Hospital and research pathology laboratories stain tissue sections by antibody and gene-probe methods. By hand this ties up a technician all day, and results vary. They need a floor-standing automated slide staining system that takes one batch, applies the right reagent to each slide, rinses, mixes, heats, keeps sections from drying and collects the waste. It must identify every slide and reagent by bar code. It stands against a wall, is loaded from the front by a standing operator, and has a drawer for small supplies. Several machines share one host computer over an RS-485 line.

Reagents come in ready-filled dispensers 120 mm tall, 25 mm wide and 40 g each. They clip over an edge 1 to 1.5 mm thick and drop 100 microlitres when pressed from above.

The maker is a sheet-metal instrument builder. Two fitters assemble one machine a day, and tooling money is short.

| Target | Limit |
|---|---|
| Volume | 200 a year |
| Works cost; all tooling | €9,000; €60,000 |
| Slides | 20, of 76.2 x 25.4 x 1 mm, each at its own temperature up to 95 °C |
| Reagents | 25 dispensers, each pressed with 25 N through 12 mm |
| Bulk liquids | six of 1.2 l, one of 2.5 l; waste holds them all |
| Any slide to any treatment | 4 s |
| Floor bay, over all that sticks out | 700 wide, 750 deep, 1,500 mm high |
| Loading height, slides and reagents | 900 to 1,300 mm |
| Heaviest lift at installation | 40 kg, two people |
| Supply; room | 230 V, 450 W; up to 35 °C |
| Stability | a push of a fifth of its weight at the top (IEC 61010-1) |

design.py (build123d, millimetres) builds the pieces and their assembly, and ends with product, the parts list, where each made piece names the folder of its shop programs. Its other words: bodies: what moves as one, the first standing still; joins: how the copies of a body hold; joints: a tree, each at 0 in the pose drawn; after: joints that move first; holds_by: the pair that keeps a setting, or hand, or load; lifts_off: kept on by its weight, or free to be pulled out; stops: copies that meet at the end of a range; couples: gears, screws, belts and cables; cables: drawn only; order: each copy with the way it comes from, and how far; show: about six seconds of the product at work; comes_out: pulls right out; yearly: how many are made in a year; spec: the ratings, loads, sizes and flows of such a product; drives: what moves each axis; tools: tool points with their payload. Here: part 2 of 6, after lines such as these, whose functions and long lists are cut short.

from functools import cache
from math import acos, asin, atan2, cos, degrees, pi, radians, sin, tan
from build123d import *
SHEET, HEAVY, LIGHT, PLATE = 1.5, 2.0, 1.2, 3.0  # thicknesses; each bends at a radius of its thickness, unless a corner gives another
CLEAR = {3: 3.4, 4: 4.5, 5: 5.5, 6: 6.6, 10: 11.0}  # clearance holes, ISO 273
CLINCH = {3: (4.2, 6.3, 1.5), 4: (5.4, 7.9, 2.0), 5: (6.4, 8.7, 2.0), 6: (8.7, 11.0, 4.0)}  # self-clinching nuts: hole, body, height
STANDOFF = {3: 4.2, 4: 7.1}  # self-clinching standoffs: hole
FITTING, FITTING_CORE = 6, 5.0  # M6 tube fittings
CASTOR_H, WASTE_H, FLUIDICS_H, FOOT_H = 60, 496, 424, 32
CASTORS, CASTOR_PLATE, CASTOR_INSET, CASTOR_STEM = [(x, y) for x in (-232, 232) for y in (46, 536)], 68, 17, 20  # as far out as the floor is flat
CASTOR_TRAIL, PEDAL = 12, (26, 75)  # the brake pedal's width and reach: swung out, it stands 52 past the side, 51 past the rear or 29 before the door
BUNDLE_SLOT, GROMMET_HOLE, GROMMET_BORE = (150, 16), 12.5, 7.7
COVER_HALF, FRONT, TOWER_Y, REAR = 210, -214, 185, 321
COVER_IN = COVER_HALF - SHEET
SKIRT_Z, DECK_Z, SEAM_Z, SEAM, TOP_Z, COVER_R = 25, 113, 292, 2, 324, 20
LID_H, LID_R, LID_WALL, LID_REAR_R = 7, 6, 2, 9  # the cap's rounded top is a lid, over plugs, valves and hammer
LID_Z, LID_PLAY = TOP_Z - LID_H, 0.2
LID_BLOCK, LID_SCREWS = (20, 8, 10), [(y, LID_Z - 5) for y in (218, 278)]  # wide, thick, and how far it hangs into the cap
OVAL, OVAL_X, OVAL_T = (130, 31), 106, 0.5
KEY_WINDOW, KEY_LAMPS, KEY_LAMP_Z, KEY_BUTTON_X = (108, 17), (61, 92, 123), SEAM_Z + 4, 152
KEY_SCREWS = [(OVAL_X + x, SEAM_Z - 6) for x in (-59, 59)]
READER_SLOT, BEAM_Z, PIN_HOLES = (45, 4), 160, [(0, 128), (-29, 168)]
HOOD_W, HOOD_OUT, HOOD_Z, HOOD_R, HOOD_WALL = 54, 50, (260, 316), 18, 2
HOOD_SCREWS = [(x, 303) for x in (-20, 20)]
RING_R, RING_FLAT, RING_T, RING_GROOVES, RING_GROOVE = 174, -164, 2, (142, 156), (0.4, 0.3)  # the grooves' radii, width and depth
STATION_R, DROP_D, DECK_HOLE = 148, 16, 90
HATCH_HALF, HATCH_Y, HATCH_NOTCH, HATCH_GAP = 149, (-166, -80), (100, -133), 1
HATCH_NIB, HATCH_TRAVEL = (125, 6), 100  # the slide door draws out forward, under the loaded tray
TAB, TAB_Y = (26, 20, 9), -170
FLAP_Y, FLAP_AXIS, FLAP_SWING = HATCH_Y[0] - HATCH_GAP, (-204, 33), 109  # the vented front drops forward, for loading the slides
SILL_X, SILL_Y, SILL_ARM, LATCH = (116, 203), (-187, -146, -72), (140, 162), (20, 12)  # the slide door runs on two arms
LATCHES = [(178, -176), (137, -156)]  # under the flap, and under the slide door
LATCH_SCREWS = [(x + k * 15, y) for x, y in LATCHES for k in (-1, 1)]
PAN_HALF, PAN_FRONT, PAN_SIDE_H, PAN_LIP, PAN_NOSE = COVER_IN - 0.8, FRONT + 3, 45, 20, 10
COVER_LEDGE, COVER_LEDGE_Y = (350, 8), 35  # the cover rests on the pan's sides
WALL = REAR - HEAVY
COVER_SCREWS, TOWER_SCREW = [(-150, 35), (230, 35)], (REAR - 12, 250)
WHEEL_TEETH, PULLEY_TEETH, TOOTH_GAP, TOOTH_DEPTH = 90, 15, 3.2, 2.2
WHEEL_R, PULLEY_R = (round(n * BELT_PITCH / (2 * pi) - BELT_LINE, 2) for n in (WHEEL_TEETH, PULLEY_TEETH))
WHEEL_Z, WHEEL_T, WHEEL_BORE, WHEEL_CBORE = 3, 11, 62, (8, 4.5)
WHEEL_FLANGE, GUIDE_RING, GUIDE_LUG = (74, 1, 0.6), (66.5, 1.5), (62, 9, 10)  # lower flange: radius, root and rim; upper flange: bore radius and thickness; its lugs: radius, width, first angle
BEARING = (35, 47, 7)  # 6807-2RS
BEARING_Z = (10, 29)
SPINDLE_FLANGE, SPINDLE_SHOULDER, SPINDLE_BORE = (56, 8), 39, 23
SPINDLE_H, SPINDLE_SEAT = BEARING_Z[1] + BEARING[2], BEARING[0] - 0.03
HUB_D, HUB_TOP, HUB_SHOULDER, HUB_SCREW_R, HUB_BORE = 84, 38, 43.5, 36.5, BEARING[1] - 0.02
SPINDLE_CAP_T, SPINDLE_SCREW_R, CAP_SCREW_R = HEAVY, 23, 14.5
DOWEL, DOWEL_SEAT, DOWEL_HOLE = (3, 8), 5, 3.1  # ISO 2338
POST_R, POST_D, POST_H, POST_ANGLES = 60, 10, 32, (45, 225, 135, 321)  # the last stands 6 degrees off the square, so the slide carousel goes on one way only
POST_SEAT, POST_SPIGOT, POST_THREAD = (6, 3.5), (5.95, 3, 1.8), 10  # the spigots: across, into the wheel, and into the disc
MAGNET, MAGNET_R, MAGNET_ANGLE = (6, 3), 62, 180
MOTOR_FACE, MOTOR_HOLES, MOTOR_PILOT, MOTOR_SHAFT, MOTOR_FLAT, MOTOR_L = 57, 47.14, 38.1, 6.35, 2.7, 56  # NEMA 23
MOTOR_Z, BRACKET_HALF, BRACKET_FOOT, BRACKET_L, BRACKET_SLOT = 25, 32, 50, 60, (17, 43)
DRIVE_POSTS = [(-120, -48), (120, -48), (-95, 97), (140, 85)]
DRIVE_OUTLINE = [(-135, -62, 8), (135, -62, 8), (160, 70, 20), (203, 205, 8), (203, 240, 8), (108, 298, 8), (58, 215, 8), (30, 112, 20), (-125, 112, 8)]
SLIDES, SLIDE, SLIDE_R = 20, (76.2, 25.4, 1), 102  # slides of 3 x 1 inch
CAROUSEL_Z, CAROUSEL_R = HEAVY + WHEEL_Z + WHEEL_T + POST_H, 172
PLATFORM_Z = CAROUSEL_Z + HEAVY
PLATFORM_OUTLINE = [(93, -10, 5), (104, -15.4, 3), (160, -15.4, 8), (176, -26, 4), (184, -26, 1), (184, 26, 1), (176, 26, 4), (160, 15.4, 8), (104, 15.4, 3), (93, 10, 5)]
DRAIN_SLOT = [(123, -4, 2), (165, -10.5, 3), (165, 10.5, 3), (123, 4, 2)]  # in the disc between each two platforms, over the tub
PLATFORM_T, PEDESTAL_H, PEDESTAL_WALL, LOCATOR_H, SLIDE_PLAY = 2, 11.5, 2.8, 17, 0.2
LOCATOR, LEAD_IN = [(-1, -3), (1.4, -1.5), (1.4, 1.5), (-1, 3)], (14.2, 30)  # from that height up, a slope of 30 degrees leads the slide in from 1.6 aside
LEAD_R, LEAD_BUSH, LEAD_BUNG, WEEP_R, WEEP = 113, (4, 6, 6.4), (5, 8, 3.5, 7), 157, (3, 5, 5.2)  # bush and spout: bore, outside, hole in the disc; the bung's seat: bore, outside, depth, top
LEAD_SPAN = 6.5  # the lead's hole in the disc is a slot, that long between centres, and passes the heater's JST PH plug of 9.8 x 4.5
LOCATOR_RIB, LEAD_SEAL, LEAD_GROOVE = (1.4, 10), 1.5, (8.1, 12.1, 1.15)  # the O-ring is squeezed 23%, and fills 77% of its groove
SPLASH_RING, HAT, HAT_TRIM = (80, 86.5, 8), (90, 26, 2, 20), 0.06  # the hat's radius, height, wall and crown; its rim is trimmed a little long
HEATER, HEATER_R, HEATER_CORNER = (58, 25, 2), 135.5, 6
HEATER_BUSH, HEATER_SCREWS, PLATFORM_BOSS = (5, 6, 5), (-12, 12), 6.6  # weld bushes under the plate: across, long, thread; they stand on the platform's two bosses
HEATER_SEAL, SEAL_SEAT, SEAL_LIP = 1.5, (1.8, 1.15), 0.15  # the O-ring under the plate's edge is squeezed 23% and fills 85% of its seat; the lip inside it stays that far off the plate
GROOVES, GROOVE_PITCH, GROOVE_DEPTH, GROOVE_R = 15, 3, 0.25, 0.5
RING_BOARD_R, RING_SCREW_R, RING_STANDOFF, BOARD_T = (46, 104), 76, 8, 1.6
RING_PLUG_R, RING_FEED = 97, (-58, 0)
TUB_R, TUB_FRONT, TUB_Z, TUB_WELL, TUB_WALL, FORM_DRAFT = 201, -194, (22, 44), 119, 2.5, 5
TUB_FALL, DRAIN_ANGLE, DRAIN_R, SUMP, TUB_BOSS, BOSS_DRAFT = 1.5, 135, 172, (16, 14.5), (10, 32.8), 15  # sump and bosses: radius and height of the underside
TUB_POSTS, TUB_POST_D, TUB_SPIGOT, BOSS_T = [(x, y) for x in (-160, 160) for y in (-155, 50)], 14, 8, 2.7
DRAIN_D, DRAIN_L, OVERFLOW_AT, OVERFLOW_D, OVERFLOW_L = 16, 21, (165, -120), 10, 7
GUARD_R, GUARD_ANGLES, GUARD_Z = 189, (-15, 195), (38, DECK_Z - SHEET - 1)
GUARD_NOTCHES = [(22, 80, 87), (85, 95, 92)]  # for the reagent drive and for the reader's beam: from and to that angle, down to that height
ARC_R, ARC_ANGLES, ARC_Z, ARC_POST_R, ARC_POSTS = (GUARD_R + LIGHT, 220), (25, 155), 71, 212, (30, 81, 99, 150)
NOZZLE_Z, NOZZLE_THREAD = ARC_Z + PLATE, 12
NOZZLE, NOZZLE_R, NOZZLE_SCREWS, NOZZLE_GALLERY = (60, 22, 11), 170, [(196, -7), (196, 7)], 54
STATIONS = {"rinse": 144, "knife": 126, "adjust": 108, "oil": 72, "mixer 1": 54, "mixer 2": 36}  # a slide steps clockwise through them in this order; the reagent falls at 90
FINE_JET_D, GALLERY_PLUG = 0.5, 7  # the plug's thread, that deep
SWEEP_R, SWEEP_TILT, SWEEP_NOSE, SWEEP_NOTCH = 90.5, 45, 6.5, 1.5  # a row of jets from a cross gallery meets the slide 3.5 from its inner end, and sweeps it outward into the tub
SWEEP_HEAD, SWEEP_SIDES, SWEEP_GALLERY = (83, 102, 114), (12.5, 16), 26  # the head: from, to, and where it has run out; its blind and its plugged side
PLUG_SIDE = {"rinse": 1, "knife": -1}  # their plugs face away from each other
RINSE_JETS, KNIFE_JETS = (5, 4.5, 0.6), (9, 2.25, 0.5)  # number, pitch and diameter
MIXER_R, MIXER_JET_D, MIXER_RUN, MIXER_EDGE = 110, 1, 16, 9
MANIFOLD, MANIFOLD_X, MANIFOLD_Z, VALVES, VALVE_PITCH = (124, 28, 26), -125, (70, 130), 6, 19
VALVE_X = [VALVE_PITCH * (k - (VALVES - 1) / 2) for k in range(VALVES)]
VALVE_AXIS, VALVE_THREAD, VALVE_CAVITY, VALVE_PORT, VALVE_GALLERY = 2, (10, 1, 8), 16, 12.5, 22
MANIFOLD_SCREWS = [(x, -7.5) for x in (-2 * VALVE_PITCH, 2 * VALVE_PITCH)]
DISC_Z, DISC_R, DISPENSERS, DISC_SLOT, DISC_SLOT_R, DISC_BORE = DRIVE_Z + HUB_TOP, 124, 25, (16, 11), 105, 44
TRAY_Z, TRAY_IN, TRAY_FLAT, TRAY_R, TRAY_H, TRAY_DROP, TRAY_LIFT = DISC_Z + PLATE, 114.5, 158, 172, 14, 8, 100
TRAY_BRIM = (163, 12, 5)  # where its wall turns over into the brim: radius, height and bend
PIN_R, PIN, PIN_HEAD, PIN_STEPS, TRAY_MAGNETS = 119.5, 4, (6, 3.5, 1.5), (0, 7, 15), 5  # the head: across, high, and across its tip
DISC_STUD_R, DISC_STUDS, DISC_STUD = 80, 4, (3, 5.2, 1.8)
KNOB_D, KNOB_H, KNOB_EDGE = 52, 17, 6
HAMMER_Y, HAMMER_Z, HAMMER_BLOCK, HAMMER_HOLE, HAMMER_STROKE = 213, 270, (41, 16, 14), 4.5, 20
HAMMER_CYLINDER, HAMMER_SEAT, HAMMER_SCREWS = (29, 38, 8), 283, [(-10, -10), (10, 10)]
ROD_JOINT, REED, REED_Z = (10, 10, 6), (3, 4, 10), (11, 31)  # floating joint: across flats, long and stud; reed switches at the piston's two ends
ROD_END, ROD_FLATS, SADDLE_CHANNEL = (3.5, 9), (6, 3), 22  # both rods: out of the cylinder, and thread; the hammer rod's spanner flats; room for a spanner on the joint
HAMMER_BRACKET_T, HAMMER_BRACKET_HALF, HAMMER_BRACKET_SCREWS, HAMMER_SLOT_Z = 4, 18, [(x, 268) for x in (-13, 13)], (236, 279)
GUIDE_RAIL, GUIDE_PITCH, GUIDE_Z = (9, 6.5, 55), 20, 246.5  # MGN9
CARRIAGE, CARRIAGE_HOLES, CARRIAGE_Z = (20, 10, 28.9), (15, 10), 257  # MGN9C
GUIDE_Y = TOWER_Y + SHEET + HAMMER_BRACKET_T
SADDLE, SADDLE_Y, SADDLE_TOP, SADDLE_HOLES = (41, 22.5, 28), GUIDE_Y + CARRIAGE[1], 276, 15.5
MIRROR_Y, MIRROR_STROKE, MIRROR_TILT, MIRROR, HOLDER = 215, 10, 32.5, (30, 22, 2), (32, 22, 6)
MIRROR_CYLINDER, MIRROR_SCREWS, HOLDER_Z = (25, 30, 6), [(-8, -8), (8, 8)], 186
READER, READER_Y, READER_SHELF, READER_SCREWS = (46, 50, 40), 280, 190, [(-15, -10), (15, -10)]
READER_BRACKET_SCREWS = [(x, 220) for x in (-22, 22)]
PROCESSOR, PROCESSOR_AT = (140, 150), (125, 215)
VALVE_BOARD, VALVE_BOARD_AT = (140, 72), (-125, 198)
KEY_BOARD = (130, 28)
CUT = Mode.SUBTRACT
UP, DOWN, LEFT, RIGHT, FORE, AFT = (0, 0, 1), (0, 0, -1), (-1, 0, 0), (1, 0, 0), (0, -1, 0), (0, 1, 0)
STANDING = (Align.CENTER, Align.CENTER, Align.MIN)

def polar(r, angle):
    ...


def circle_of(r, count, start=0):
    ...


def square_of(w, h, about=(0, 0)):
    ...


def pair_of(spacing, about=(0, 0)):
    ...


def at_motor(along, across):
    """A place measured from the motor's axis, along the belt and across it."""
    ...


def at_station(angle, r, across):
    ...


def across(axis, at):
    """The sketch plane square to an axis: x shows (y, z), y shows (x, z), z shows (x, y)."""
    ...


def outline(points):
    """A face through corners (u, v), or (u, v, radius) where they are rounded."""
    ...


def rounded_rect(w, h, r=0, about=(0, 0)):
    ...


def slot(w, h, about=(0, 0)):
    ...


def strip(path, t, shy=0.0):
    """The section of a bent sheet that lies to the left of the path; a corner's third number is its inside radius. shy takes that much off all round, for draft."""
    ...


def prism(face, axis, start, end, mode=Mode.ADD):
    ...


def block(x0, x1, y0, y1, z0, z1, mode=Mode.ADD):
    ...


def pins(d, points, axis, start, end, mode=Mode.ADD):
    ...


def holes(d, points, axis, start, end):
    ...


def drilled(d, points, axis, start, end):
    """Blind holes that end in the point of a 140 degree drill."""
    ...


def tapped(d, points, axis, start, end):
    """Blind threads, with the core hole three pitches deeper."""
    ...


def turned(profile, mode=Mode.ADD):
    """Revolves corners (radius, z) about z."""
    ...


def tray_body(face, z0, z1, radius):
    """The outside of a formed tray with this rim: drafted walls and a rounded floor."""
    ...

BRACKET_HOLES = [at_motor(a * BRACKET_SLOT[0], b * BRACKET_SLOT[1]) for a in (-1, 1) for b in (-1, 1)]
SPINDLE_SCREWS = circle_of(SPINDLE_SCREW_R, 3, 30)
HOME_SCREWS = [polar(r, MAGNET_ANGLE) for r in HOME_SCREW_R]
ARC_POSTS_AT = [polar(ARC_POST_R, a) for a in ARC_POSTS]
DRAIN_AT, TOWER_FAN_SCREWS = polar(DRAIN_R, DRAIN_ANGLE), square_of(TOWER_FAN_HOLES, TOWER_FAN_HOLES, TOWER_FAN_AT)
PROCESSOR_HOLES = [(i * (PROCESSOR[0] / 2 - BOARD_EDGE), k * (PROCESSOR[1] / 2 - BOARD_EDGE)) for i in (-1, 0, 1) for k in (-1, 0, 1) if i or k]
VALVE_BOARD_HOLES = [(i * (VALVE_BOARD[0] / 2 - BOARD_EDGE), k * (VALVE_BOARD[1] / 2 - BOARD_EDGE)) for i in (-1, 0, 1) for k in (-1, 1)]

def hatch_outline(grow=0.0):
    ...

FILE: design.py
def make_cheek():
    with BuildPart() as cheek:
        prism(outline([(HATCH_Y[0], SKIRT_Z, 1), (REAR, SKIRT_Z, 1), (REAR, DECK_Z), (HATCH_Y[0], DECK_Z)]), "x", 0, SHEET)
        holes(CLEAR[4], COVER_SCREWS, "x", 0, SHEET)
    return cheek.part


def make_cover_ledge():
    with BuildPart() as ledge:
        prism(rounded_rect(*COVER_LEDGE, 1, (COVER_LEDGE_Y, PAN_SIDE_H + COVER_LEDGE[1] / 2)), "x", 0, PLATE)
    return ledge.part


def tower_section():
    r = COVER_R - SHEET
    return strip([(-COVER_HALF, REAR), (-COVER_HALF, TOWER_Y, r), (COVER_HALF, TOWER_Y, r), (COVER_HALF, REAR)], SHEET)


def make_tower():
    face, reach = ("y", TOWER_Y, TOWER_Y + SHEET), OVAL_X + OVAL[0] / 2 - 4
    arm = HAMMER_BLOCK[0] / 2 + HEAVY / 2
    with BuildPart() as tower:
        prism(tower_section(), "z", DECK_Z, SEAM_Z - SEAM / 2)
        block(-reach, reach, *face[1:], SEAM_Z - SEAM / 2, SEAM_Z + SEAM / 2)
        windows = [slot(*READER_SLOT, (0, BEAM_Z)), rounded_rect(*KEY_WINDOW, 2, (OVAL_X, SEAM_Z))]
        windows += [slot(4.5, HAMMER_SLOT_Z[1] - HAMMER_SLOT_Z[0] + 2, (x, sum(HAMMER_SLOT_Z) / 2)) for x in (-arm, arm)]
        prism(Compound(windows), *face, CUT)
        holes(3.2, PIN_HOLES, *face)
        holes(STANDOFF[3], KEY_SCREWS, *face)
        holes(CLEAR[3], HAMMER_BRACKET_SCREWS, *face)
        holes(CLEAR[4], [TOWER_SCREW], "x", -COVER_HALF, COVER_HALF)
    return tower.part


def make_cap_skirt():
    face = ("y", TOWER_Y, TOWER_Y + SHEET)
    with BuildPart() as skirt:
        prism(tower_section(), "z", SEAM_Z + SEAM / 2, LID_Z - LID_PLAY)
        prism(rounded_rect(*KEY_WINDOW, 2, (OVAL_X, SEAM_Z)), *face, CUT)
        holes(3.2, HOOD_SCREWS, *face)
        holes(CLEAR[3], LID_SCREWS, "x", -COVER_HALF, COVER_HALF)
    return skirt.part


def lid_body(inset, top=LID_H):
    grow = (top - LID_H) * tan(radians(FORM_DRAFT)) - inset
    half, front, rear = COVER_HALF + grow, TOWER_Y - grow, REAR + grow
    rim = [(-half, rear, LID_REAR_R + grow), (-half, front, COVER_R + grow), (half, front, COVER_R + grow), (half, rear, LID_REAR_R + grow)]
    return tray_body(outline(rim), inset, top, LID_R - inset)


def make_cap_top():
    """Drawn open side up. Four screws free it, and it carries no lead."""
    with BuildPart() as top:
        add(lid_body(0))
        add(lid_body(LID_WALL), mode=CUT)
    return top.part


INSERT = (4, 4)


def lid_block_outline():
    """x runs inward from the cap's wall, and y up from the lid's rim."""
    (w, _, hang), top = LID_BLOCK, LID_H - LID_WALL
    return outline([(0, 1.5 - hang), (1.5, -hang), (w, -hang, 1), (w, top), (LID_R, top), (0, -1)])


def make_lid_block():
    t = LID_BLOCK[1]
    with BuildPart() as lug:
        prism(lid_block_outline(), "z", -t / 2, t / 2)
        drilled(INSERT[0], [(LID_SCREWS[0][1] - LID_Z, 0)], "x", 0, INSERT[1] + 2)
    return lug.part


def make_seam_strip():
    """Bonded inside the tower's corner after coating, it backs the open seam."""
    with BuildPart() as joint:
        prism(strip([(OVAL_X + OVAL[0] / 2 + 4, TOWER_Y + SHEET), (COVER_IN, TOWER_Y + SHEET, COVER_R - 2 * SHEET), (COVER_IN, REAR - 50)], SHEET), "z", -14, 14)
    return joint.part


def make_name_panel():
    with BuildPart() as panel:
        prism(slot(*OVAL), "z", 0, OVAL_T)
    return panel.part


def make_status_panel():
    with BuildPart() as panel:
        prism(slot(*OVAL), "z", 0, OVAL_T)
        holes(3.2, [(x - OVAL_X, KEY_LAMP_Z - SEAM_Z) for x in KEY_LAMPS], "z", 0, OVAL_T)
        holes(8, [(KEY_BUTTON_X - OVAL_X, 0)], "z", 0, OVAL_T)
    return panel.part


def make_hood():
    """y counts from the tower's face."""
    (z0, z1), half, wall = HOOD_Z, HOOD_W / 2, HOOD_WALL
    with BuildPart() as hood:
        prism(outline([(0, z0), (0, z1), (-HOOD_OUT, z1, HOOD_R), (-HOOD_OUT, z0)]), "x", -half, half)
        fillet([e for e in hood.edges() if abs(abs(e.center().X) - half) < 0.01 and e.center().Y < -1 and e.center().Z > z0 + 1], 1.5)
        prism(outline([(0, z0), (0, z1 - wall), (wall - HOOD_OUT, z1 - wall, HOOD_R - wall), (wall - HOOD_OUT, z0)]), "x", wall - half, half - wall, CUT)
        for x, z in HOOD_SCREWS:
            block(x * 0.8, x / abs(x) * (half - 1), -12, 0, z - 4, z1 - 1)
        holes(2.4, HOOD_SCREWS, "y", 0, -10)
    return hood.part


def ring_blank():
    pins(2 * RING_R, [(0, 0)], "z", 0, RING_T)
    block(-RING_R, RING_R, -RING_R, RING_FLAT, 0, RING_T, CUT)
    wide, deep = RING_GROOVE
    for r in RING_GROOVES:
        turned([(r - wide / 2, RING_T - deep), (r + wide / 2, RING_T - deep), (r + wide / 2, RING_T), (r - wide / 2, RING_T)], CUT)


def make_deck_ring():
    with BuildPart() as ring:
        ring_blank()
        prism(hatch_outline(HATCH_GAP), "z", 0, RING_T, CUT)
        holes(DECK_HOLE, [(0, 0)], "z", 0, RING_T)
        holes(DROP_D, [(0, STATION_R)], "z", 0, RING_T)
    return ring.part


def make_slide_door():
    with BuildPart() as door:
        prism(hatch_outline(), "z", 0, SHEET)
        for x in (-HATCH_NIB[0], HATCH_NIB[0]):
            block(x - HATCH_NIB[1] / 2, x + HATCH_NIB[1] / 2, HATCH_Y[1], HATCH_Y[1] + HATCH_GAP, 0, SHEET)
    return door.part


def make_door_inlay():
    with BuildPart() as inlay:
        ring_blank()
        prism(hatch_outline(), "z", 0, RING_T, Mode.INTERSECT)
    return inlay.part


def make_door_tab():
    """It stands on the flap, and its tongue holds the slide door down."""
    (w, d, h), foot, tongue = TAB, FLAP_Y - TAB_Y - 0.5, RING_T + 0.3
    with BuildPart() as tab:
        prism(outline([(foot, 0), (foot, tongue), (d / 2, tongue), (d / 2, h, 3), (-d / 2, h, 1), (-d / 2, h - 2.5, 1), (-6, h - 2.5, 1), (-6, 0)]), "x", -w / 2, w / 2)
        prism(outline([(-w / 2, d / 2), (-w / 2, -d / 2, 4), (w / 2, -d / 2, 4), (w / 2, d / 2)]), "z", 0, h, Mode.INTERSECT)
    return tab.part


def make_door_sill():
    """Flap and slide door shut on it at the right; each faces its latch through a window."""
    (x0, x1), (front, step, rear), (a0, a1) = SILL_X, SILL_Y, SILL_ARM
    with BuildPart() as sill:
        prism(outline([(x, y, 3) for x, y in ((x0, front), (x1, front), (x1, step), (a1, step), (a1, rear), (a0, rear), (a0, step), (x0, step))]), "z", 0, PLATE)
        prism(Compound([rounded_rect(LATCH[0] + 1, LATCH[1] + 1, 1, at) for at in LATCHES]), "z", 0, PLATE, CUT)
        holes(3, LATCH_SCREWS, "z", 0, PLATE)
    return sill.part


def make_door_ledge():
    with BuildPart() as ledge:
        prism(outline([(-x, y, 3) for x, y in zip(SILL_ARM + SILL_ARM[::-1], (SILL_Y[0], SILL_Y[0], SILL_Y[2], SILL_Y[2]))]), "z", 0, PLATE)
    return ledge.part


# ---------------------------------------------------------------- carousel drive
CAP_SCREWS = circle_of(CAP_SCREW_R, 3, 90)
WHEEL_SCREWS, DISC_SCREWS = circle_of(HUB_SCREW_R, 3, 90), circle_of(HUB_SCREW_R, 3, 30)
POSTS, GUIDE_RING_SCREWS = [polar(POST_R, a) for a in POST_ANGLES], circle_of(GUIDE_LUG[0], 4, GUIDE_LUG[2])
WHEEL_DOWEL, DISC_DOWELS = (-HUB_SCREW_R, 0), pair_of(2 * HUB_SCREW_R)  # with the screws, they let wheel and disc go on one way only, true to the home magnet
SPINDLE_PROFILE = [(SPINDLE_BORE / 2, 0), (SPINDLE_FLANGE[0] / 2 - 0.5, 0), (SPINDLE_FLANGE[0] / 2, 0.5), (SPINDLE_FLANGE[0] / 2, SPINDLE_FLANGE[1] - 0.5), (SPINDLE_FLANGE[0] / 2 - 0.5, SPINDLE_FLANGE[1]),
                   (SPINDLE_SHOULDER / 2, SPINDLE_FLANGE[1]), (SPINDLE_SHOULDER / 2, BEARING_Z[0]), (SPINDLE_SEAT / 2, BEARING_Z[0]), (SPINDLE_SEAT / 2, SPINDLE_H - 0.5), (SPINDLE_SEAT / 2 - 0.5, SPINDLE_H), (SPINDLE_BORE / 2, SPINDLE_H)]
HUB_SEAT = WHEEL_Z + WHEEL_T
HUB_SPIGOT = WHEEL_BORE - 0.06


def make_spindle():
    with BuildPart() as spindle:
        turned(SPINDLE_PROFILE)
        holes(4, SPINDLE_SCREWS, "z", 0, SPINDLE_FLANGE[1])
        tapped(3, CAP_SCREWS, "z", SPINDLE_H, SPINDLE_H - 7)
    return spindle.part


def make_spindle_cap():
    with BuildPart() as cap:
        pins(SPINDLE_SHOULDER, [(0, 0)], "z", 0, SPINDLE_CAP_T)
        holes(SPINDLE_BORE - 0.5, [(0, 0)], "z", 0, SPINDLE_CAP_T)
        holes(CLEAR[3], CAP_SCREWS, "z", 0, SPINDLE_CAP_T)
    return cap.part


def make_hub():
    r, seat, shoulder, spigot, (low, high) = HUB_D / 2, HUB_BORE / 2, HUB_SHOULDER / 2, HUB_SPIGOT / 2, BEARING_Z
    with BuildPart() as hub:
        turned([(seat + 0.5, low), (spigot - 0.5, low), (spigot, low + 0.5), (spigot, HUB_SEAT), (r - 0.5, HUB_SEAT), (r, HUB_SEAT + 0.5), (r, HUB_TOP - 0.5), (r - 0.5, HUB_TOP), (seat + 0.5, HUB_TOP),
                (seat, HUB_TOP - 0.5), (seat, high), (shoulder, high), (shoulder, low + BEARING[2]), (seat, low + BEARING[2]), (seat, low + 0.5)])
        tapped(4, WHEEL_SCREWS, "z", HUB_SEAT, HUB_SEAT + 8)
        tapped(4, DISC_SCREWS, "z", HUB_TOP, HUB_TOP - 8)
        drilled(DOWEL[0], [WHEEL_DOWEL], "z", HUB_SEAT, HUB_SEAT + DOWEL_SEAT + 1.5)
        drilled(DOWEL[0], DISC_DOWELS, "z", HUB_TOP, HUB_TOP - DOWEL_SEAT - 1.5)
    return hub.part


def tooth_gaps(radius, count, z0, z1):
    with BuildSketch(Plane.XY.offset(z0)) as gaps:
        with PolarLocations(radius - TOOTH_DEPTH + 3, count):
            SlotOverall(6, TOOTH_GAP)
    extrude(gaps.sketch, amount=z1 - z0, mode=CUT)


def make_wheel():
    """HTD 5M, 90 teeth, with the flange that carries the belt; the counterbores and the magnet face down."""
    (rim, root, edge), bore = WHEEL_FLANGE, WHEEL_BORE / 2
    with BuildPart() as wheel:
        turned([(bore, 0), (rim, 0), (rim, edge), (WHEEL_R, root), (WHEEL_R, WHEEL_T), (bore, WHEEL_T)])
        tooth_gaps(WHEEL_R, WHEEL_TEETH, root, WHEEL_T)
        holes(CLEAR[4], WHEEL_SCREWS + POSTS, "z", 0, WHEEL_T)
        holes(DOWEL_HOLE, [WHEEL_DOWEL], "z", 0, WHEEL_T)
        holes(WHEEL_CBORE[0], WHEEL_SCREWS + POSTS, "z", 0, WHEEL_CBORE[1])
        holes(POST_SEAT[0], POSTS, "z", WHEEL_T - POST_SEAT[1], WHEEL_T)
        tapped(3, GUIDE_RING_SCREWS, "z", WHEEL_T, WHEEL_T - 6)
        holes(MAGNET[0] + 0.1, [polar(MAGNET_R, MAGNET_ANGLE)], "z", 0, MAGNET[1])
    return wheel.part


def make_wheel_flange():
    """The wheel's upper flange, screwed on after the teeth are cut."""
    (bore, t), (r, width, first) = GUIDE_RING, GUIDE_LUG
    with BuildPart() as flange:
        with BuildSketch():
            Circle(WHEEL_FLANGE[0])
            Circle(bore, mode=CUT)
            with PolarLocations(r + 3, len(GUIDE_RING_SCREWS), first):
                SlotCenterToCenter(6, width)
        extrude(amount=t)
        holes(CLEAR[3], GUIDE_RING_SCREWS, "z", 0, t)
    return flange.part


def make_motor_bracket():
    """x runs along the belt."""
    half, foot = BRACKET_HALF, BRACKET_FOOT
    with BuildPart() as bracket:
        prism(strip([(foot, HEAVY), (half, HEAVY), (half, MOTOR_Z), (-half, MOTOR_Z), (-half, HEAVY), (-foot, HEAVY)], HEAVY), "x", -BRACKET_L / 2, BRACKET_L / 2)
        holes(MOTOR_PILOT + 0.3, [(0, 0)], "z", MOTOR_Z - HEAVY, MOTOR_Z)
        holes(CLINCH[4][0], square_of(MOTOR_HOLES, MOTOR_HOLES), "z", MOTOR_Z - HEAVY, MOTOR_Z)
        prism(Compound([slot(12, CLEAR[4], p) for p in square_of(2 * BRACKET_SLOT[0], 2 * BRACKET_SLOT[1])]), "z", 0, HEAVY, CUT)
    return bracket.part


def make_carousel_post():
    """Its spigots centre the slide carousel on the wheel."""
    r, (d, below, above) = POST_D / 2, POST_SPIGOT
    s, top = d / 2, POST_H + above
    with BuildPart() as pillar:
        turned([(0, -below), (s - 0.3, -below), (s, 0.3 - below), (s, 0), (r - 0.3, 0), (r, 0.3), (r, POST_H - 0.3), (r - 0.3, POST_H), (s, POST_H), (s, top - 0.3), (s - 0.3, top), (0, top)])
        tapped(4, [(0, 0)], "z", -below, POST_THREAD - below)
        tapped(4, [(0, 0)], "z", top, top - POST_THREAD)
    return pillar.part


def make_arc_post():
    r, height = POST_D / 2, ARC_Z - HEAVY
    with BuildPart() as pillar:
        turned([(0, 0), (r - 0.5, 0), (r, 0.5), (r, height - 0.5), (r - 0.5, height), (0, height)])
        tapped(4, [(0, 0)], "z", 0, 8)
        tapped(4, [(0, 0)], "z", height, height - 8)
    return pillar.part


def make_drive_plate():
    through = ("z", 0, PLATE)
    with BuildPart() as plate:
        prism(outline(DRIVE_OUTLINE), *through)
        holes(CLEAR[4], SPINDLE_SCREWS + DRIVE_POSTS, *through)
        holes(4, BRACKET_HOLES, *through)
        holes(3, HOME_SCREWS, *through)
        holes(30, [at_motor(0, 0), (-95, 25), (100, 10)], *through)
    return plate.part


# ---------------------------------------------------------------- slide carousel, tub and nozzles
SLIDE_ANGLES = [360 * k / SLIDES for k in range(SLIDES)]
RING_SCREWS = circle_of(RING_SCREW_R, 5, 90)
PLATFORM_SCREW_R, BOSS_TOP = [HEATER_R + x for x in HEATER_SCREWS], PEDESTAL_H - HEATER_BUSH[1]


def lead_slot(width, r=LEAD_R):
    return slot(width, width + LEAD_SPAN, (r, 0))


def make_carousel_disc():
    """One post's spigot stands in a reamed hole, and the opposite one in a slot."""
    through = ("z", 0, HEAVY)
    with BuildPart() as disc:
        Cylinder(CAROUSEL_R, HEAVY, align=STANDING)
        holes(GROMMET_HOLE, [(0, 0)], *through)
        holes(POST_SEAT[0], POSTS[:1], *through)
        prism(Rot(0, 0, POST_ANGLES[1]) * slot(POST_SEAT[0] + 1, POST_SEAT[0] + 0.1, (POST_R, 0)), *through, CUT)
        holes(POST_SEAT[0] + 0.5, POSTS[2:], *through)
        prism(Compound([Rot(0, 0, a + 180 / SLIDES) * outline(DRAIN_SLOT) for a in SLIDE_ANGLES]), *through, CUT)
        holes(WEEP[2], circle_of(WEEP_R, SLIDES), *through)
        holes(STANDOFF[3], RING_SCREWS, *through)
        prism(Compound([Rot(0, 0, a) * lead_slot(LEAD_BUSH[2]) for a in SLIDE_ANGLES]), *through, CUT)
        holes(CLEAR[3], [p for r in PLATFORM_SCREW_R for p in circle_of(r, SLIDES)], *through)
        prism(rounded_rect(16, 24, 3, RING_FEED), *through, CUT)
    return disc.part


def make_splash_ring():
    """It stands 6 above the platforms' bases, keeps splashes away from the heater board and the slip ring, and centres the hat."""
    inner, outer, high = SPLASH_RING
    with BuildPart() as ring:
        Cylinder(outer, high, align=STANDING)
        holes(2 * inner, [(0, 0)], "z", 0, high)
    return ring.part


def hat_body(inset, top=HAT[1]):
    r = HAT[0] - inset + (top - HAT[1]) * tan(radians(FORM_DRAFT))
    return tray_body(Face(Wire.make_circle(r)), inset, top, HAT[3] - inset)


def make_carousel_hat():
    """Drawn open side up. It keeps spray and drips off the middle of the carousel."""
    with BuildPart() as hat:
        add(hat_body(0))
        add(hat_body(HAT[2]), mode=CUT)
    return hat.part


def locators():
    """Eight wedge-shaped posts, each with its broad side to the slide."""
    x0, x1, y, out = SLIDE_R, SLIDE_R + SLIDE[0], SLIDE[1] / 2, SLIDE_PLAY - LOCATOR[0][0]
    ends = [Pos(x, k * 7.5) * Rot(0, 0, turn) for x, turn in ((x0 - out, 180), (x1 + out, 0)) for k in (-1, 1)]
    return ends + [Pos(x, k * (y + out)) * Rot(0, 0, k * 90) for x in (x0 + 4, x1 - 4) for k in (-1, 1)]


def locator_ribs():
    """Below the slide, ribs tie the two posts at each corner to each other and to the pedestal."""
    posts = [place.position for place in locators()]
    spans = [(end, side) for end, side in zip(posts[:4], posts[4:])]
    spans += [(end, Vector(HEATER_R + (1 if end.X > HEATER_R else -1) * (HEATER[0] / 2 - 1.2), end.Y)) for end in posts[:4]]
    return [Pos((a + b) / 2) * Rot(0, 0, degrees(atan2(b.Y - a.Y, b.X - a.X))) * rounded_rect((b - a).length, LOCATOR_RIB[0]) for a, b in spans]


def lead_in():
    """What the slope takes off a post's top."""
    x, (z, angle) = LOCATOR[0][0], LEAD_IN
    wedge = outline([(x, z), (x + (LOCATOR_H - z) * tan(radians(angle)), LOCATOR_H), (x, LOCATOR_H)])
    return Solid.extrude(across("y", -4) * wedge, (0, 8, 0))


def lead_groove():
    inner, outer, deep = LEAD_GROOVE
    return Solid.extrude(lead_slot(outer), (0, 0, deep)) - Solid.extrude(lead_slot(inner), (0, 0, deep))


def heater_outline(inset, r=HEATER_R):
    return rounded_rect(HEATER[0] - 2 * inset, HEATER[1] - 2 * inset, HEATER_CORNER - inset, (r, 0))

def make_platform():
    """x is the distance from the carousel's axis. Whatever passes the plate's seal leaves by the spout, over the tub; the lead leaves high, through a bung."""
    (length, width, _), (bung, pipe, bung_l, pipe_top) = HEATER, LEAD_BUNG
    seat, lip, under = PEDESTAL_H - SEAL_SEAT[1], PEDESTAL_H - SEAL_LIP, -HEAVY - 0.5
    with BuildPart() as platform:
        extrude(outline(PLATFORM_OUTLINE), amount=PLATFORM_T)
        extrude(Pos(0, 0, seat) * heater_outline(0), amount=seat - PLATFORM_T, dir=DOWN, taper=-0.7)
        prism(heater_outline(SEAL_SEAT[0]), "z", seat, lip)
        extrude(Pos(0, 0, lip) * heater_outline(PEDESTAL_WALL), amount=lip - PLATFORM_T, dir=DOWN, taper=0.7, mode=CUT)
        with Locations(*[(r, 0, PLATFORM_T) for r in PLATFORM_SCREW_R]):
            Cone(PLATFORM_BOSS / 2 + 0.1, PLATFORM_BOSS / 2, BOSS_TOP - PLATFORM_T, align=STANDING)
        roots = [e for e in platform.edges() if abs(e.center().Z - PLATFORM_T) < 0.01 and abs(e.center().X - HEATER_R) < length / 2 + 1 and abs(e.center().Y) < width / 2 + 1]
        fillet(roots, 0.6)
        prism(lead_slot(LEAD_BUSH[1]), "z", under, 0)  # it lines the lead's hole in the disc, and with the spout it locates the platform
        pins(WEEP[1], [(WEEP_R, 0)], "z", under, 0)
        prism(slot(LEAD_GROOVE[1] - 1, width - PEDESTAL_WALL, (LEAD_R, 0)), "z", PLATFORM_T, PLATFORM_T + LEAD_GROOVE[2])
        extrude(Pos(0, 0, pipe_top) * slot(pipe + 2, pipe, (LEAD_R - 1, 0)), amount=pipe_top - PLATFORM_T, dir=DOWN, taper=-0.7)
        add(lead_groove(), mode=CUT)
        with BuildSketch(Plane.XY.offset(PLATFORM_T)):
            with Locations(*locators()):
                Polygon(*LOCATOR, align=None)
        extrude(amount=LOCATOR_H - PLATFORM_T, taper=0.7)
        with Locations(*locators()):
            add(lead_in(), mode=CUT)
        for rib in locator_ribs():
            extrude(Pos(0, 0, PLATFORM_T) * rib, amount=LOCATOR_RIB[1] - PLATFORM_T, dir=UP, taper=0.7)
        holes(3.2, [(r, 0) for r in PLATFORM_SCREW_R], "z", 0, BOSS_TOP)
        holes(WEEP[0], [(WEEP_R, 0)], "z", under, PLATFORM_T)
        prism(lead_slot(LEAD_BUSH[0]), "z", under, 0, CUT)
        holes(LEAD_BUSH[0], [(LEAD_R, 0)], "z", 0, pipe_top)
        holes(bung, [(LEAD_R, 0)], "z", pipe_top - bung_l, pipe_top)
    return platform.part


GROOVE_X = [GROOVE_PITCH * (k - (GROOVES - 1) / 2) for k in range(GROOVES)]


def make_heater_plate():
    _, width, t = HEATER
    with BuildPart() as plate:
        prism(heater_outline(0, 0), "z", 0, t)
        holes(2 * GROOVE_R, [(x, t + GROOVE_R - GROOVE_DEPTH) for x in GROOVE_X], "y", -width, width)
    return plate.part


TUB_TILT = Pos(0, 0, TUB_Z[0]) * Rot(0, 0, DRAIN_ANGLE) * Rot(0, TUB_FALL, 0) * Rot(0, 0, -DRAIN_ANGLE) * Pos(0, 0, -TUB_Z[0])  # the floor falls toward the sump


def trough(inset, top):
    """The tub before it is tilted."""
    lean = (top - TUB_Z[1]) * tan(radians(FORM_DRAFT))
    r, floor, well, bend = TUB_R - inset + lean, TUB_Z[0] + inset, TUB_WELL + inset - lean, 7.5 - inset
    front, corner = TUB_FRONT + inset - lean, 25 - inset + lean
    body = tray_body(outline([(-r, front, corner), (r, front, corner), (r, r, r), (-r, r, r)]), floor, top, bend)
    foot = well + (top - floor) * tan(radians(FORM_DRAFT))
    with BuildPart() as tub:
        add(body)
        turned([(0, top), (well, top), (foot, floor, bend), (foot + 12, floor), (foot + 12, floor - 1), (0, floor - 1)], CUT)
    return tub.part


def pad(r, z, rise, edge):
    """A drafted cone whose flat lies at z."""
    profile = [(0, z), (r, z, edge), (r + abs(rise) * tan(radians(BOSS_DRAFT)), z + rise), (0, z + rise)]
    return Solid.revolve(Plane.XZ * outline(profile), 360, Axis.Z)


def tub_body(inset, top=TUB_Z[1]):
    grow, tilted = inset * tan(radians(45 - BOSS_DRAFT / 2)), TUB_TILT * trough(inset, top + 10)
    with BuildPart() as tub:
        add(tilted)
        split(bisect_by=Plane.XY.offset(top), keep=Keep.BOTTOM)
        with Locations(*TUB_POSTS):
            add(pad(TUB_BOSS[0] + grow, TUB_BOSS[1] + (BOSS_T if inset else 0), -20, 1.5 + inset), mode=CUT)
        floor = max(tub.faces().filter_by(GeomType.PLANE).filter_by_position(Axis.Z, 0, TUB_BOSS[1]), key=lambda face: face.area)
        fillet([edge for wire in floor.inner_wires().sort_by(SortBy.LENGTH)[:len(TUB_POSTS)] for edge in wire.edges()], 5.5 - inset)
        with Locations(DRAIN_AT):
            add(pad(SUMP[0] - grow, SUMP[1] + inset, 6, 3.5 - inset))
    return tub.part


def make_tub():
    """Its screws go through bosses above the liquid, and its outlet lies in a sump below the floor."""
    outside, inside = tub_body(0), tub_body(TUB_WALL)
    with BuildPart() as tub:
        add(outside)
        add(inside, mode=CUT)
        holes(TUB_SPIGOT + 1, TUB_POSTS, "z", TUB_BOSS[1], TUB_BOSS[1] + BOSS_T)
        holes(DRAIN_D, [DRAIN_AT], "z", SUMP[1], SUMP[1] + TUB_WALL)
        with Locations(TUB_TILT * Pos(*OVERFLOW_AT, TUB_Z[0])):
            Cylinder(OVERFLOW_D / 2, 3 * TUB_WALL, mode=CUT)
    return tub.part


TUB_POST_H = TUB_BOSS[1] - HEAVY


def make_tub_post():
    """Its spigot is as high as the tub is thick, and takes the screw's force."""
    r, spigot, top = TUB_POST_D / 2, TUB_SPIGOT / 2, TUB_POST_H + BOSS_T
    with BuildPart() as pillar:
        turned([(0, 0), (r - 0.5, 0), (r, 0.5), (r, TUB_POST_H - 0.3), (r - 0.3, TUB_POST_H), (spigot, TUB_POST_H), (spigot, top - 0.3), (spigot - 0.3, top), (0, top)])
        tapped(4, [(0, 0)], "z", 0, 8)
        tapped(4, [(0, 0)], "z", top, top - 8)
    return pillar.part


def guard_cuts():
    """From and to an angle, from and to a height: the notches, and a way for each nozzle block, open above where a notch lies over it."""
    cuts = [(a, b, z, GUARD_Z[1]) for a, b, z in GUARD_NOTCHES]
    for at in STATIONS.values():
        half = degrees((NOZZLE[1] / 2 + 0.5) / GUARD_R)
        cuts.append((at - half, at + half, NOZZLE_Z - 0.3, GUARD_Z[1] if at < GUARD_NOTCHES[0][1] else NOZZLE_Z + NOZZLE[2] + 0.5))
    return cuts


def guard_band(a, b, z0, z1, mode=Mode.ADD):
    section = outline([(GUARD_R, z0), (GUARD_R + LIGHT, z0), (GUARD_R + LIGHT, z1), (GUARD_R, z1)])
    revolve(Rot(0, 0, a) * (Plane.XZ * section), Axis.Z, b - a, mode=mode)


def make_splash_guard():
    """A wall from inside the tub up to the deck, between the slides and the tower; what it catches runs into the tub."""
    with BuildPart() as guard:
        guard_band(*GUARD_ANGLES, *GUARD_Z)
        for cut in guard_cuts():
            guard_band(*cut, CUT)
    return guard.part


ARC_SCREWS = [at_station(a, *p) for a in STATIONS.values() for p in NOZZLE_SCREWS]


def make_nozzle_arc():
    through = ("z", 0, PLATE)
    with BuildPart() as arc:
        with BuildSketch():
            Circle(ARC_R[1])
            Circle(ARC_R[0], mode=CUT)
            Polygon((0, 0), polar(3 * ARC_R[1], ARC_ANGLES[0]), polar(3 * ARC_R[1], ARC_ANGLES[1]), align=None, mode=Mode.INTERSECT)
        extrude(amount=PLATE)
        holes(CLEAR[4], ARC_POSTS_AT, *through)
        holes(3, ARC_SCREWS, *through)
    return arc.part


NOZZLE_END = NOZZLE_R + NOZZLE[0] / 2


def nozzle_port(depth):
    """x is the distance from the carousel's axis."""
    holes(CLEAR[3], NOZZLE_SCREWS, "z", 0, NOZZLE[2])
    drilled(FITTING_CORE, [(0, NOZZLE[2] / 2)], "x", NOZZLE_END, NOZZLE_END - depth)
    holes(FITTING, [(0, NOZZLE[2] / 2)], "x", NOZZLE_END, NOZZLE_END - NOZZLE_THREAD - 2)


def nozzle_outline(inner):
    return rounded_rect(NOZZLE_END - inner, NOZZLE[1], 2, ((NOZZLE_END + inner) / 2, 0))


def jets(d, rays, length):
    """Each ray is a point on a gallery's axis and the way that the jet blows."""
    with Locations(*[Plane(at, z_dir=way) for at, way in rays]):
        Cylinder(d / 2, length, align=STANDING, mode=CUT)


SWEEP_WAY = Vector(cos(radians(SWEEP_TILT)), 0, -sin(radians(SWEEP_TILT)))
NOTCH_R = SWEEP_R - NOZZLE[2] / 2 + SWEEP_NOSE / cos(radians(SWEEP_TILT)) + SWEEP_NOTCH  # the jets leave by the inner flank of a V-groove, which is square to them


def sweep_outline(side):
    """side: where the cross gallery's plug lies."""
    (inner, shoulder, neck), half = SWEEP_HEAD, NOZZLE[1] / 2
    blind, plugged = ([(inner, y, 2), (shoulder, y, 2), (neck, half, 8), (NOZZLE_END, half, 2)] for y in SWEEP_SIDES)
    return outline([(x, -side * y, r) for x, y, r in blind] + [(x, side * y, r) for x, y, r in plugged[::-1]])


def sweep_rays(count, pitch):
    return [(Vector(SWEEP_R, pitch * (k - (count - 1) / 2), NOZZLE[2] / 2), SWEEP_WAY) for k in range(count)]


def sweep_block(side, count, pitch, d):
    """It reaches over the slide, and blows back along it."""
    inner, mouth, gallery = SWEEP_HEAD[0], side * SWEEP_SIDES[1], [(SWEEP_R, NOZZLE[2] / 2)]
    with BuildPart() as nozzle:
        prism(sweep_outline(side), "z", 0, NOZZLE[2])
        nozzle_port(NOZZLE_END - inner)
        holes(FITTING, [(0, NOZZLE[2] / 2)], "x", inner, inner + GALLERY_PLUG)
        drilled(FITTING_CORE, gallery, "y", mouth, mouth - side * SWEEP_GALLERY)
        holes(FITTING, gallery, "y", mouth, mouth - side * GALLERY_PLUG)
        prism(outline([(NOTCH_R - SWEEP_NOTCH, 0), (NOTCH_R + SWEEP_NOTCH, 0), (NOTCH_R, SWEEP_NOTCH)]), "y", -SWEEP_SIDES[1], SWEEP_SIDES[1], CUT)
        jets(d, sweep_rays(count, pitch), SWEEP_NOSE)
    return nozzle.part


def make_rinse_block():
    """At 0.2 bar, 3.4 ml/s leave at 2.4 m/s and wash the slide's whole width from its inner end outward."""
    return sweep_block(PLUG_SIDE["rinse"], *RINSE_JETS)


def make_knife_block():
    """Behind its restrictor, 6 l/min leave as a sheet of air at 58 m/s."""
    return sweep_block(PLUG_SIDE["knife"], *KNIFE_JETS)


def make_jet_block():
    """One fine jet: at 0.2 bar it gives 100 microlitres in about 0.13 s."""
    with BuildPart() as nozzle:
        prism(nozzle_outline(NOZZLE_END - NOZZLE[0]), "z", 0, NOZZLE[2])
        nozzle_port(NOZZLE_GALLERY)
        holes(FINE_JET_D, [(STATION_R, 0)], "z", 0, NOZZLE[2] / 2)
    return nozzle.part


MIXER_DROP = NOZZLE_Z + NOZZLE[2] / 2 - PLATFORM_Z - PEDESTAL_H - HEATER[2] - SLIDE[2]
MIXER_RAYS = [(Vector(HEATER_R + side * MIXER_RUN, 0, NOZZLE[2] / 2), Vector(-side * MIXER_RUN, side * MIXER_EDGE, -MIXER_DROP).normalized()) for side in (-1, 1)]


def make_mixer_block():
    """Two jets blow opposite ways along the slide's two edges, and swirl the puddle about the middle of the heater."""
    with BuildPart() as nozzle:
        prism(nozzle_outline(MIXER_R), "z", 0, NOZZLE[2])
        nozzle_port(NOZZLE_END - MIXER_R)
        holes(FITTING, [(0, NOZZLE[2] / 2)], "x", MIXER_R, MIXER_R + GALLERY_PLUG)
        jets(MIXER_JET_D, MIXER_RAYS, 10)
    return nozzle.part


def make_manifold():
    """Its back lies at y = 0. Each valve shuts the orifice between its own port, below, and the common gallery."""
    length, depth, h = MANIFOLD
    stations = [(x, VALVE_AXIS) for x in VALVE_X]
    with BuildPart() as manifold:
        block(-length / 2, length / 2, -depth, 0, -h / 2, h / 2)
        holes(VALVE_THREAD[0], stations, "y", -depth, VALVE_THREAD[2] - depth + 1)
        holes(VALVE_THREAD[0] - VALVE_THREAD[1], stations, "y", -depth, VALVE_CAVITY - depth)
        holes(3, stations, "y", -depth, VALVE_GALLERY - depth)
        holes(FITTING_CORE, [(VALVE_GALLERY - depth, VALVE_AXIS)], "x", -length / 2, length / 2)
        for end in (-1, 1):
            holes(FITTING, [(VALVE_GALLERY - depth, VALVE_AXIS)], "x", end * length / 2, end * (length / 2 - 7))
        ports = [(x, VALVE_PORT - depth) for x in VALVE_X]
        holes(FITTING_CORE, ports, "z", -h / 2, VALVE_AXIS)
        holes(FITTING, ports, "z", -h / 2, 7 - h / 2)
        holes(CLEAR[4], MANIFOLD_SCREWS, "y", -depth, 0)
    return manifold.part


# ---------------------------------------------------------------- reagent carousel, hammer and reader
PINS = [polar(PIN_R, 90 + 360 * k / DISPENSERS) for k in PIN_STEPS]  # three different gaps, so the tray goes on one way only
TRAY_MAGNETS_AT = circle_of(PIN_R, TRAY_MAGNETS, -90)  # with its weight they hold the tray down with five times the hammer's moment
TRAY_FACE = [(TRAY_IN, 0), (TRAY_FLAT, 0, 4), TRAY_BRIM, (TRAY_R, TRAY_H - LIGHT)]
DISC_STUDS_AT = circle_of(DISC_STUD_R, DISC_STUDS)


def make_reagent_disc():
    with BuildPart() as disc:
        with BuildSketch():
            Circle(DISC_R)
            Circle(DISC_BORE / 2, mode=CUT)
            with PolarLocations(DISC_SLOT_R, DISPENSERS, 90):
                SlotOverall(*DISC_SLOT, mode=CUT)
        extrude(amount=PLATE)
        holes(CLEAR[4], DISC_SCREWS, "z", 0, PLATE)
        holes(DOWEL_HOLE, DISC_DOWELS[:1], "z", 0, PLATE)
        prism(slot(DOWEL_HOLE + 1.5, DOWEL_HOLE + 0.1, DISC_DOWELS[1]), "z", 0, PLATE, CUT)
        holes(DISC_STUD[0], DISC_STUDS_AT, "z", 0, PLATE)
        holes(PIN, PINS, "z", 0, PLATE)
        holes(MAGNET[0] + 0.1, TRAY_MAGNETS_AT, "z", 0, PLATE)
    return disc.part


def make_tray():
    with BuildPart() as tray:
        revolve(Plane.XZ * strip(TRAY_FACE, LIGHT), Axis.Z)
        holes(TRAY_DROP, circle_of(STATION_R, DISPENSERS, 90), "z", 0, LIGHT)  # one under each dispenser
        holes(PIN_HEAD[0] + 0.4, PINS, "z", 0, LIGHT)
    return tray.part


KNOB_SPIGOT, KNOB_ROOM = DISC_BORE - 0.2, (40, 8)


def make_knob():
    r, spigot, room = KNOB_D / 2, KNOB_SPIGOT / 2, KNOB_ROOM[0] / 2
    with BuildPart() as knob:
        turned([(0, KNOB_ROOM[1]), (room, KNOB_ROOM[1]), (room, -2.5), (spigot - 0.4, -2.5), (spigot, -2.1), (spigot, 0), (r, 0), (r, KNOB_H, KNOB_EDGE), (0, KNOB_H)])
    return knob.part


def make_hammer_block():
    w, d, h = HAMMER_BLOCK
    with BuildPart() as cross:
        Box(w, d, h)
        holes(5, [(0, 0)], "z", -h / 2, h / 2)
        for side in (-1, 1):
            tapped(3, pair_of(2 * HAMMER_HOLE), "x", side * w / 2, side * (w / 2 - 6))
    return cross.part


SADDLE_MIDDLE = SADDLE_Y + SADDLE[1] / 2
ARM_HOLES = [y + k * half for y, half in ((STATION_R, HAMMER_HOLE), (SADDLE_MIDDLE, SADDLE_HOLES / 2)) for k in (-1, 1)]
CARRIAGE_SCREWS, GUIDE_SCREWS = square_of(*CARRIAGE_HOLES, (0, CARRIAGE_Z)), [(0, GUIDE_Z + k * GUIDE_PITCH) for k in (-1, 1)]


def make_hammer_saddle():
    """Rides on the guide's carriage, which takes the arms' moment off the piston rod."""
    w, d, h = SADDLE
    with BuildPart() as saddle:
        block(-w / 2, w / 2, SADDLE_Y, SADDLE_Y + d, SADDLE_TOP - h, SADDLE_TOP)
        holes(CLEAR[3], CARRIAGE_SCREWS, "y", SADDLE_Y, SADDLE_Y + d)
        block(-SADDLE_CHANNEL / 2, SADDLE_CHANNEL / 2, SADDLE_Y, SADDLE_Y + d, SADDLE_TOP - ROD_JOINT[1], SADDLE_TOP, CUT)
        tapped(5, [(0, HAMMER_Y)], "z", SADDLE_TOP - ROD_JOINT[1], SADDLE_TOP - ROD_JOINT[1] - 8)
        for side in (-1, 1):
            tapped(3, [(y, HAMMER_Z) for y in ARM_HOLES[2:]], "x", side * w / 2, side * (w / 2 - 6))
    return saddle.part


def make_hammer_arm():
    with BuildPart() as arm:
        front, rear = ARM_HOLES[0] - 4.5, ARM_HOLES[-1] + 4.5
        prism(rounded_rect(rear - front, HAMMER_BLOCK[2], 2, ((front + rear) / 2, 0)), "x", 0, HEAVY)
        holes(CLEAR[3], [(y, 0) for y in ARM_HOLES], "x", 0, HEAVY)
    return arm.part


def make_hammer_bracket():
    y0, seat = TOWER_Y + SHEET, ("z", HAMMER_SEAT - HAMMER_BRACKET_T, HAMMER_SEAT)
    with BuildPart() as bracket:
        prism(strip([(HAMMER_Y + 17, HAMMER_SEAT), (y0, HAMMER_SEAT), (y0, GUIDE_Z - GUIDE_RAIL[2] / 2)], HAMMER_BRACKET_T), "x", -HAMMER_BRACKET_HALF, HAMMER_BRACKET_HALF)
        holes(3, HAMMER_BRACKET_SCREWS + GUIDE_SCREWS, "y", y0, GUIDE_Y)
        holes(HAMMER_CYLINDER[2] + 3, [(0, HAMMER_Y)], *seat)
        holes(CLEAR[3], [(x, HAMMER_Y + y) for x, y in HAMMER_SCREWS], *seat)
    return bracket.part


def make_reader_bracket():
    shelf = ("z", READER_SHELF, READER_SHELF + HEAVY)
    with BuildPart() as bracket:
        prism(strip([(MIRROR_Y - 15, READER_SHELF), (WALL, READER_SHELF), (WALL, READER_SHELF + 40)], HEAVY), "x", -30, 30)
        holes(CLEAR[4], READER_BRACKET_SCREWS, "y", WALL - HEAVY, WALL)
        holes(MIRROR_CYLINDER[2] + 3, [(0, MIRROR_Y)], *shelf)
        holes(CLEAR[3], [(x, MIRROR_Y + y) for x, y in MIRROR_SCREWS] + [(x, READER_Y + y) for x, y in READER_SCREWS], *shelf)
    return bracket.part


HOLDER_SECTION = [(HOLDER[1] / 2, 0), (-HOLDER[1] / 2, 0), (-HOLDER[1] / 2, -HOLDER[2] - HOLDER[1] * tan(radians(MIRROR_TILT))), (HOLDER[1] / 2, -HOLDER[2])]


def make_mirror_holder():
    with BuildPart() as holder:
        prism(outline(HOLDER_SECTION), "x", -HOLDER[0] / 2, HOLDER[0] / 2)
        tapped(3, [(0, 0)], "z", 0, -7)
    return holder.part


# ---------------------------------------------------------------- boards
def board(size, fixings):
    with BuildPart() as card:
        prism(rounded_rect(*size), "z", 0, BOARD_T)
        holes(3.2, fixings, "z", 0, BOARD_T)
    return card.part


KEY_BOARD_HOLES = [(x - OVAL_X, z - SEAM_Z) for x, z in KEY_SCREWS]


def make_processor_board():
    return board(PROCESSOR, PROCESSOR_HOLES)


def make_valve_board():
    return board(VALVE_BOARD, VALVE_BOARD_HOLES)


def make_key_board():
    return board(KEY_BOARD, KEY_BOARD_HOLES)


RING_BOARD_POSTS = [(-x, y) for x, y in POSTS]  # the board hangs upside down


def make_heater_board():
    with BuildPart() as card:
        Cylinder(RING_BOARD_R[1], BOARD_T, align=STANDING)
        holes(2 * RING_BOARD_R[0], [(0, 0)], "z", 0, BOARD_T)
        holes(POST_D + 2, RING_BOARD_POSTS, "z", 0, BOARD_T)
        holes(3.2, RING_SCREWS, "z", 0, BOARD_T)
    return card.part


# ---------------------------------------------------------------- standard parts
def shank(d, length):
    return [(d / 2, 0), (d / 2, 0.12 * d - length), (0.38 * d, -length), (0, -length)]


def hexagon(flats, z0, z1, mode=Mode.ADD):
    prism(outline(circle_of(flats / 3**0.5, 6)), "z", z0, z1, mode)


@cache
def make_button_screw(d, length):  # ISO 7380
    head, high, key = {3: (5.7, 1.65, 2), 4: (7.6, 2.2, 2.5), 5: (9.5, 2.75, 3)}[d]
    with BuildPart() as screw:
        turned([(0, high), (0.26 * head, high), (0.455 * head, 0.4 * high), (head / 2, 0.15 * high), (head / 2, 0)] + shank(d, length))
        hexagon(key, 0.4 * high, high, CUT)
    return screw.part


def make_flanged_screw(d, length, flange=(9.4, 0.8)):  # ISO 7380-2
    with BuildPart() as screw:
        add(make_button_screw(d, length))
        pins(flange[0], [(0, 0)], "z", 0, flange[1])
    return screw.part


@cache
def make_cap_screw(d, length):  # ISO 4762
    head, key = {3: (5.5, 2.5), 4: (7, 3)}[d]
    with BuildPart() as screw:
        turned([(0, d), (head / 2 - 0.3, d), (head / 2, d - 0.3), (head / 2, 0)] + shank(d, length))
        hexagon(key, 0.45 * d, d, CUT)
    return screw.part


@cache
def make_tapping_screw(length=9.5):  # 2.9 pan head
    with BuildPart() as screw:
        turned([(0, 2.4), (1.8, 2.4), (2.75, 1.4), (2.75, 0), (1.45, 0), (1.45, 2.3 - length), (0.3, -length), (0, -length)])
        block(-1.4, 1.4, -0.35, 0.35, 1.1, 2.4, CUT)
        block(-0.35, 0.35, -1.4, 1.4, 1.1, 2.4, CUT)
    return screw.part


@cache
def make_ring(outside, bore, z0, z1):
    """Standoffs, studs, pins, magnets, feet and washers."""
    with BuildPart() as ring:
        pins(outside, [(0, 0)], "z", z0, z1)
        if bore:
            holes(bore, [(0, 0)], "z", z0, z1)
    return ring.part


def make_dowel():  # ISO 2338
    r, length = DOWEL[0] / 2, DOWEL[1]
    with BuildPart() as dowel:
        turned([(0, 0), (r - 0.3, 0), (r, 0.3), (r, length - 0.3), (r - 0.3, length), (0, length)])
    return dowel.part


def make_disc_stud():  # ISO 8746
    d, head, high = DISC_STUD
    with BuildPart() as stud:
        turned([(0, high), (head / 2, high, high - 0.1), (head / 2, 0)] + shank(d, PLATE))
    return stud.part


def make_tray_pin():
    """Its cone finds the tray's hole from 2.4 aside."""
    head, high, tip = PIN_HEAD
    with BuildPart() as pin:
        turned([(0, high), (tip / 2, high), (head / 2, LIGHT), (head / 2, 0)] + shank(PIN, PLATE))
    return pin.part


def make_set_screw():  # ISO 4026 M4x6
    with BuildPart() as screw:
        turned([(0, 0)] + shank(4, 6))
        hexagon(2, -2.3, 0, CUT)
    return screw.part


@cache
def make_nut(d, insert=0):  # ISO 4032; with a nylon insert, ISO 7040
    flats, high = {3: (5.5, 2.4), 5: (8, 4.7), 8: (13, 6.8), 10: (16, 8.4)}[d]
    with BuildPart() as nut:
        hexagon(flats, 0, high)
        if insert:
            turned([(0, high), (0.47 * flats, high), (0.47 * flats, high + insert, 1.2), (0, high + insert)])
        holes(d, [(0, 0)], "z", 0, high + insert)
    return nut.part


def make_thin_nut():  # ISO 4035 M5
    with BuildPart() as nut:
        hexagon(8, 0, 2.5)
        holes(5, [(0, 0)], "z", 0, 2.5)
    return nut.part


def make_weld_bush():  # ISO 13918 IT; its welded end lies on z = 0
    d, length, deep = HEATER_BUSH
    with BuildPart() as bush:
        pins(d, [(0, 0)], "z", 0, length)
        holes(3, [(0, 0)], "z", length - deep, length)
    return bush.part


@cache
def make_clinch_nut(d):
    hole, body, high = CLINCH[d]
    with BuildPart() as nut:
        turned([(d / 2, -0.9), (hole / 2, -0.9), (hole / 2, 0), (body / 2, 0), (body / 2, high), (d / 2, high)])
    return nut.part


def make_lamp():  # LED 3
    with BuildPart() as lamp:
        turned([(0, 0), (1.9, 0), (1.9, 1), (1.5, 1), (1.5, 5.15, 1.4), (0, 5.15)])
        block(-1.5, 1.5, -0.25, 0.25, -4, 0)
    return lamp.part


@cache
def make_bearing_ring(inner):  # 6807-2RS; balls and seals are drawn as part of the outer ring
    bore, outside, width = BEARING
    with BuildPart() as ring:
        a, b = (bore / 2, bore / 2 + 2.2) if inner else (bore / 2 + 2.25, outside / 2)
        turned([(a, 0, 0.4 * inner), (b, 0, 0.4 * (not inner)), (b, width, 0.4 * (not inner)), (a, width, 0.4 * inner)])
    return ring.part


# ---------------------------------------------------------------- bought units
def make_castor_fork():
    with BuildPart() as fork:
        turned([(0, CASTOR_STEM), (5, CASTOR_STEM), (5, 0), (17, 0), (17, -12), (0, -12)])
        prism(outline([(-14, -10), (14, -10), (20, -45, 6), (4, -48, 5)]), "x", -13, 13)
        block(-11, 11, -20, 40, -50, -16, CUT)
        pins(6, [(CASTOR_TRAIL, 20 - CASTOR_H)], "x", -12, 12)
        prism(rounded_rect(PEDAL[0], PEDAL[1] - 12, 3, (0, (PEDAL[1] + 12) / 2)), "z", -15.5, -12.5)
    return fork.part


def make_castor_wheel():
    with BuildPart() as wheel:
        turned([(3.05, -10.5), (20, -10.5, 3), (20, 10.5, 3), (3.05, 10.5)])
    return wheel.part


def leaf(length, knuckle, face, back, width, hole, screw, side):
    """One leaf of a butt hinge about z; it lies between x = back and face, and toward side in y. The leaf at +y has the pin."""
    spans = [(-length / 2, -length / 6 - 0.1), (length / 6 + 0.1, length / 2)] if side > 0 else [(-length / 6, length / 6)]
    with BuildPart() as half:
        prism(rounded_rect(width - 0.5, length, 1.5, (side * (width + 0.5) / 2, 0)), "x", back, face)
        for z0, z1 in [(-length / 6 - 0.1, length / 6 + 0.1)] if side > 0 else [(-length / 2, -length / 6), (length / 6, length / 2)]:
            holes(knuckle + 0.6, [(0, 0)], "z", z0, z1)
        for z0, z1 in spans:
            pins(knuckle, [(0, 0)], "z", z0, z1)
        pins(knuckle * 0.4 + (0 if side > 0 else 0.04), [(0, 0)], "z", -length / 2, length / 2, Mode.ADD if side > 0 else CUT)
        holes(CLEAR[screw], [(side * hole[0], k * hole[1]) for k in (-1, 1)], "x", back, face)
    return half.part
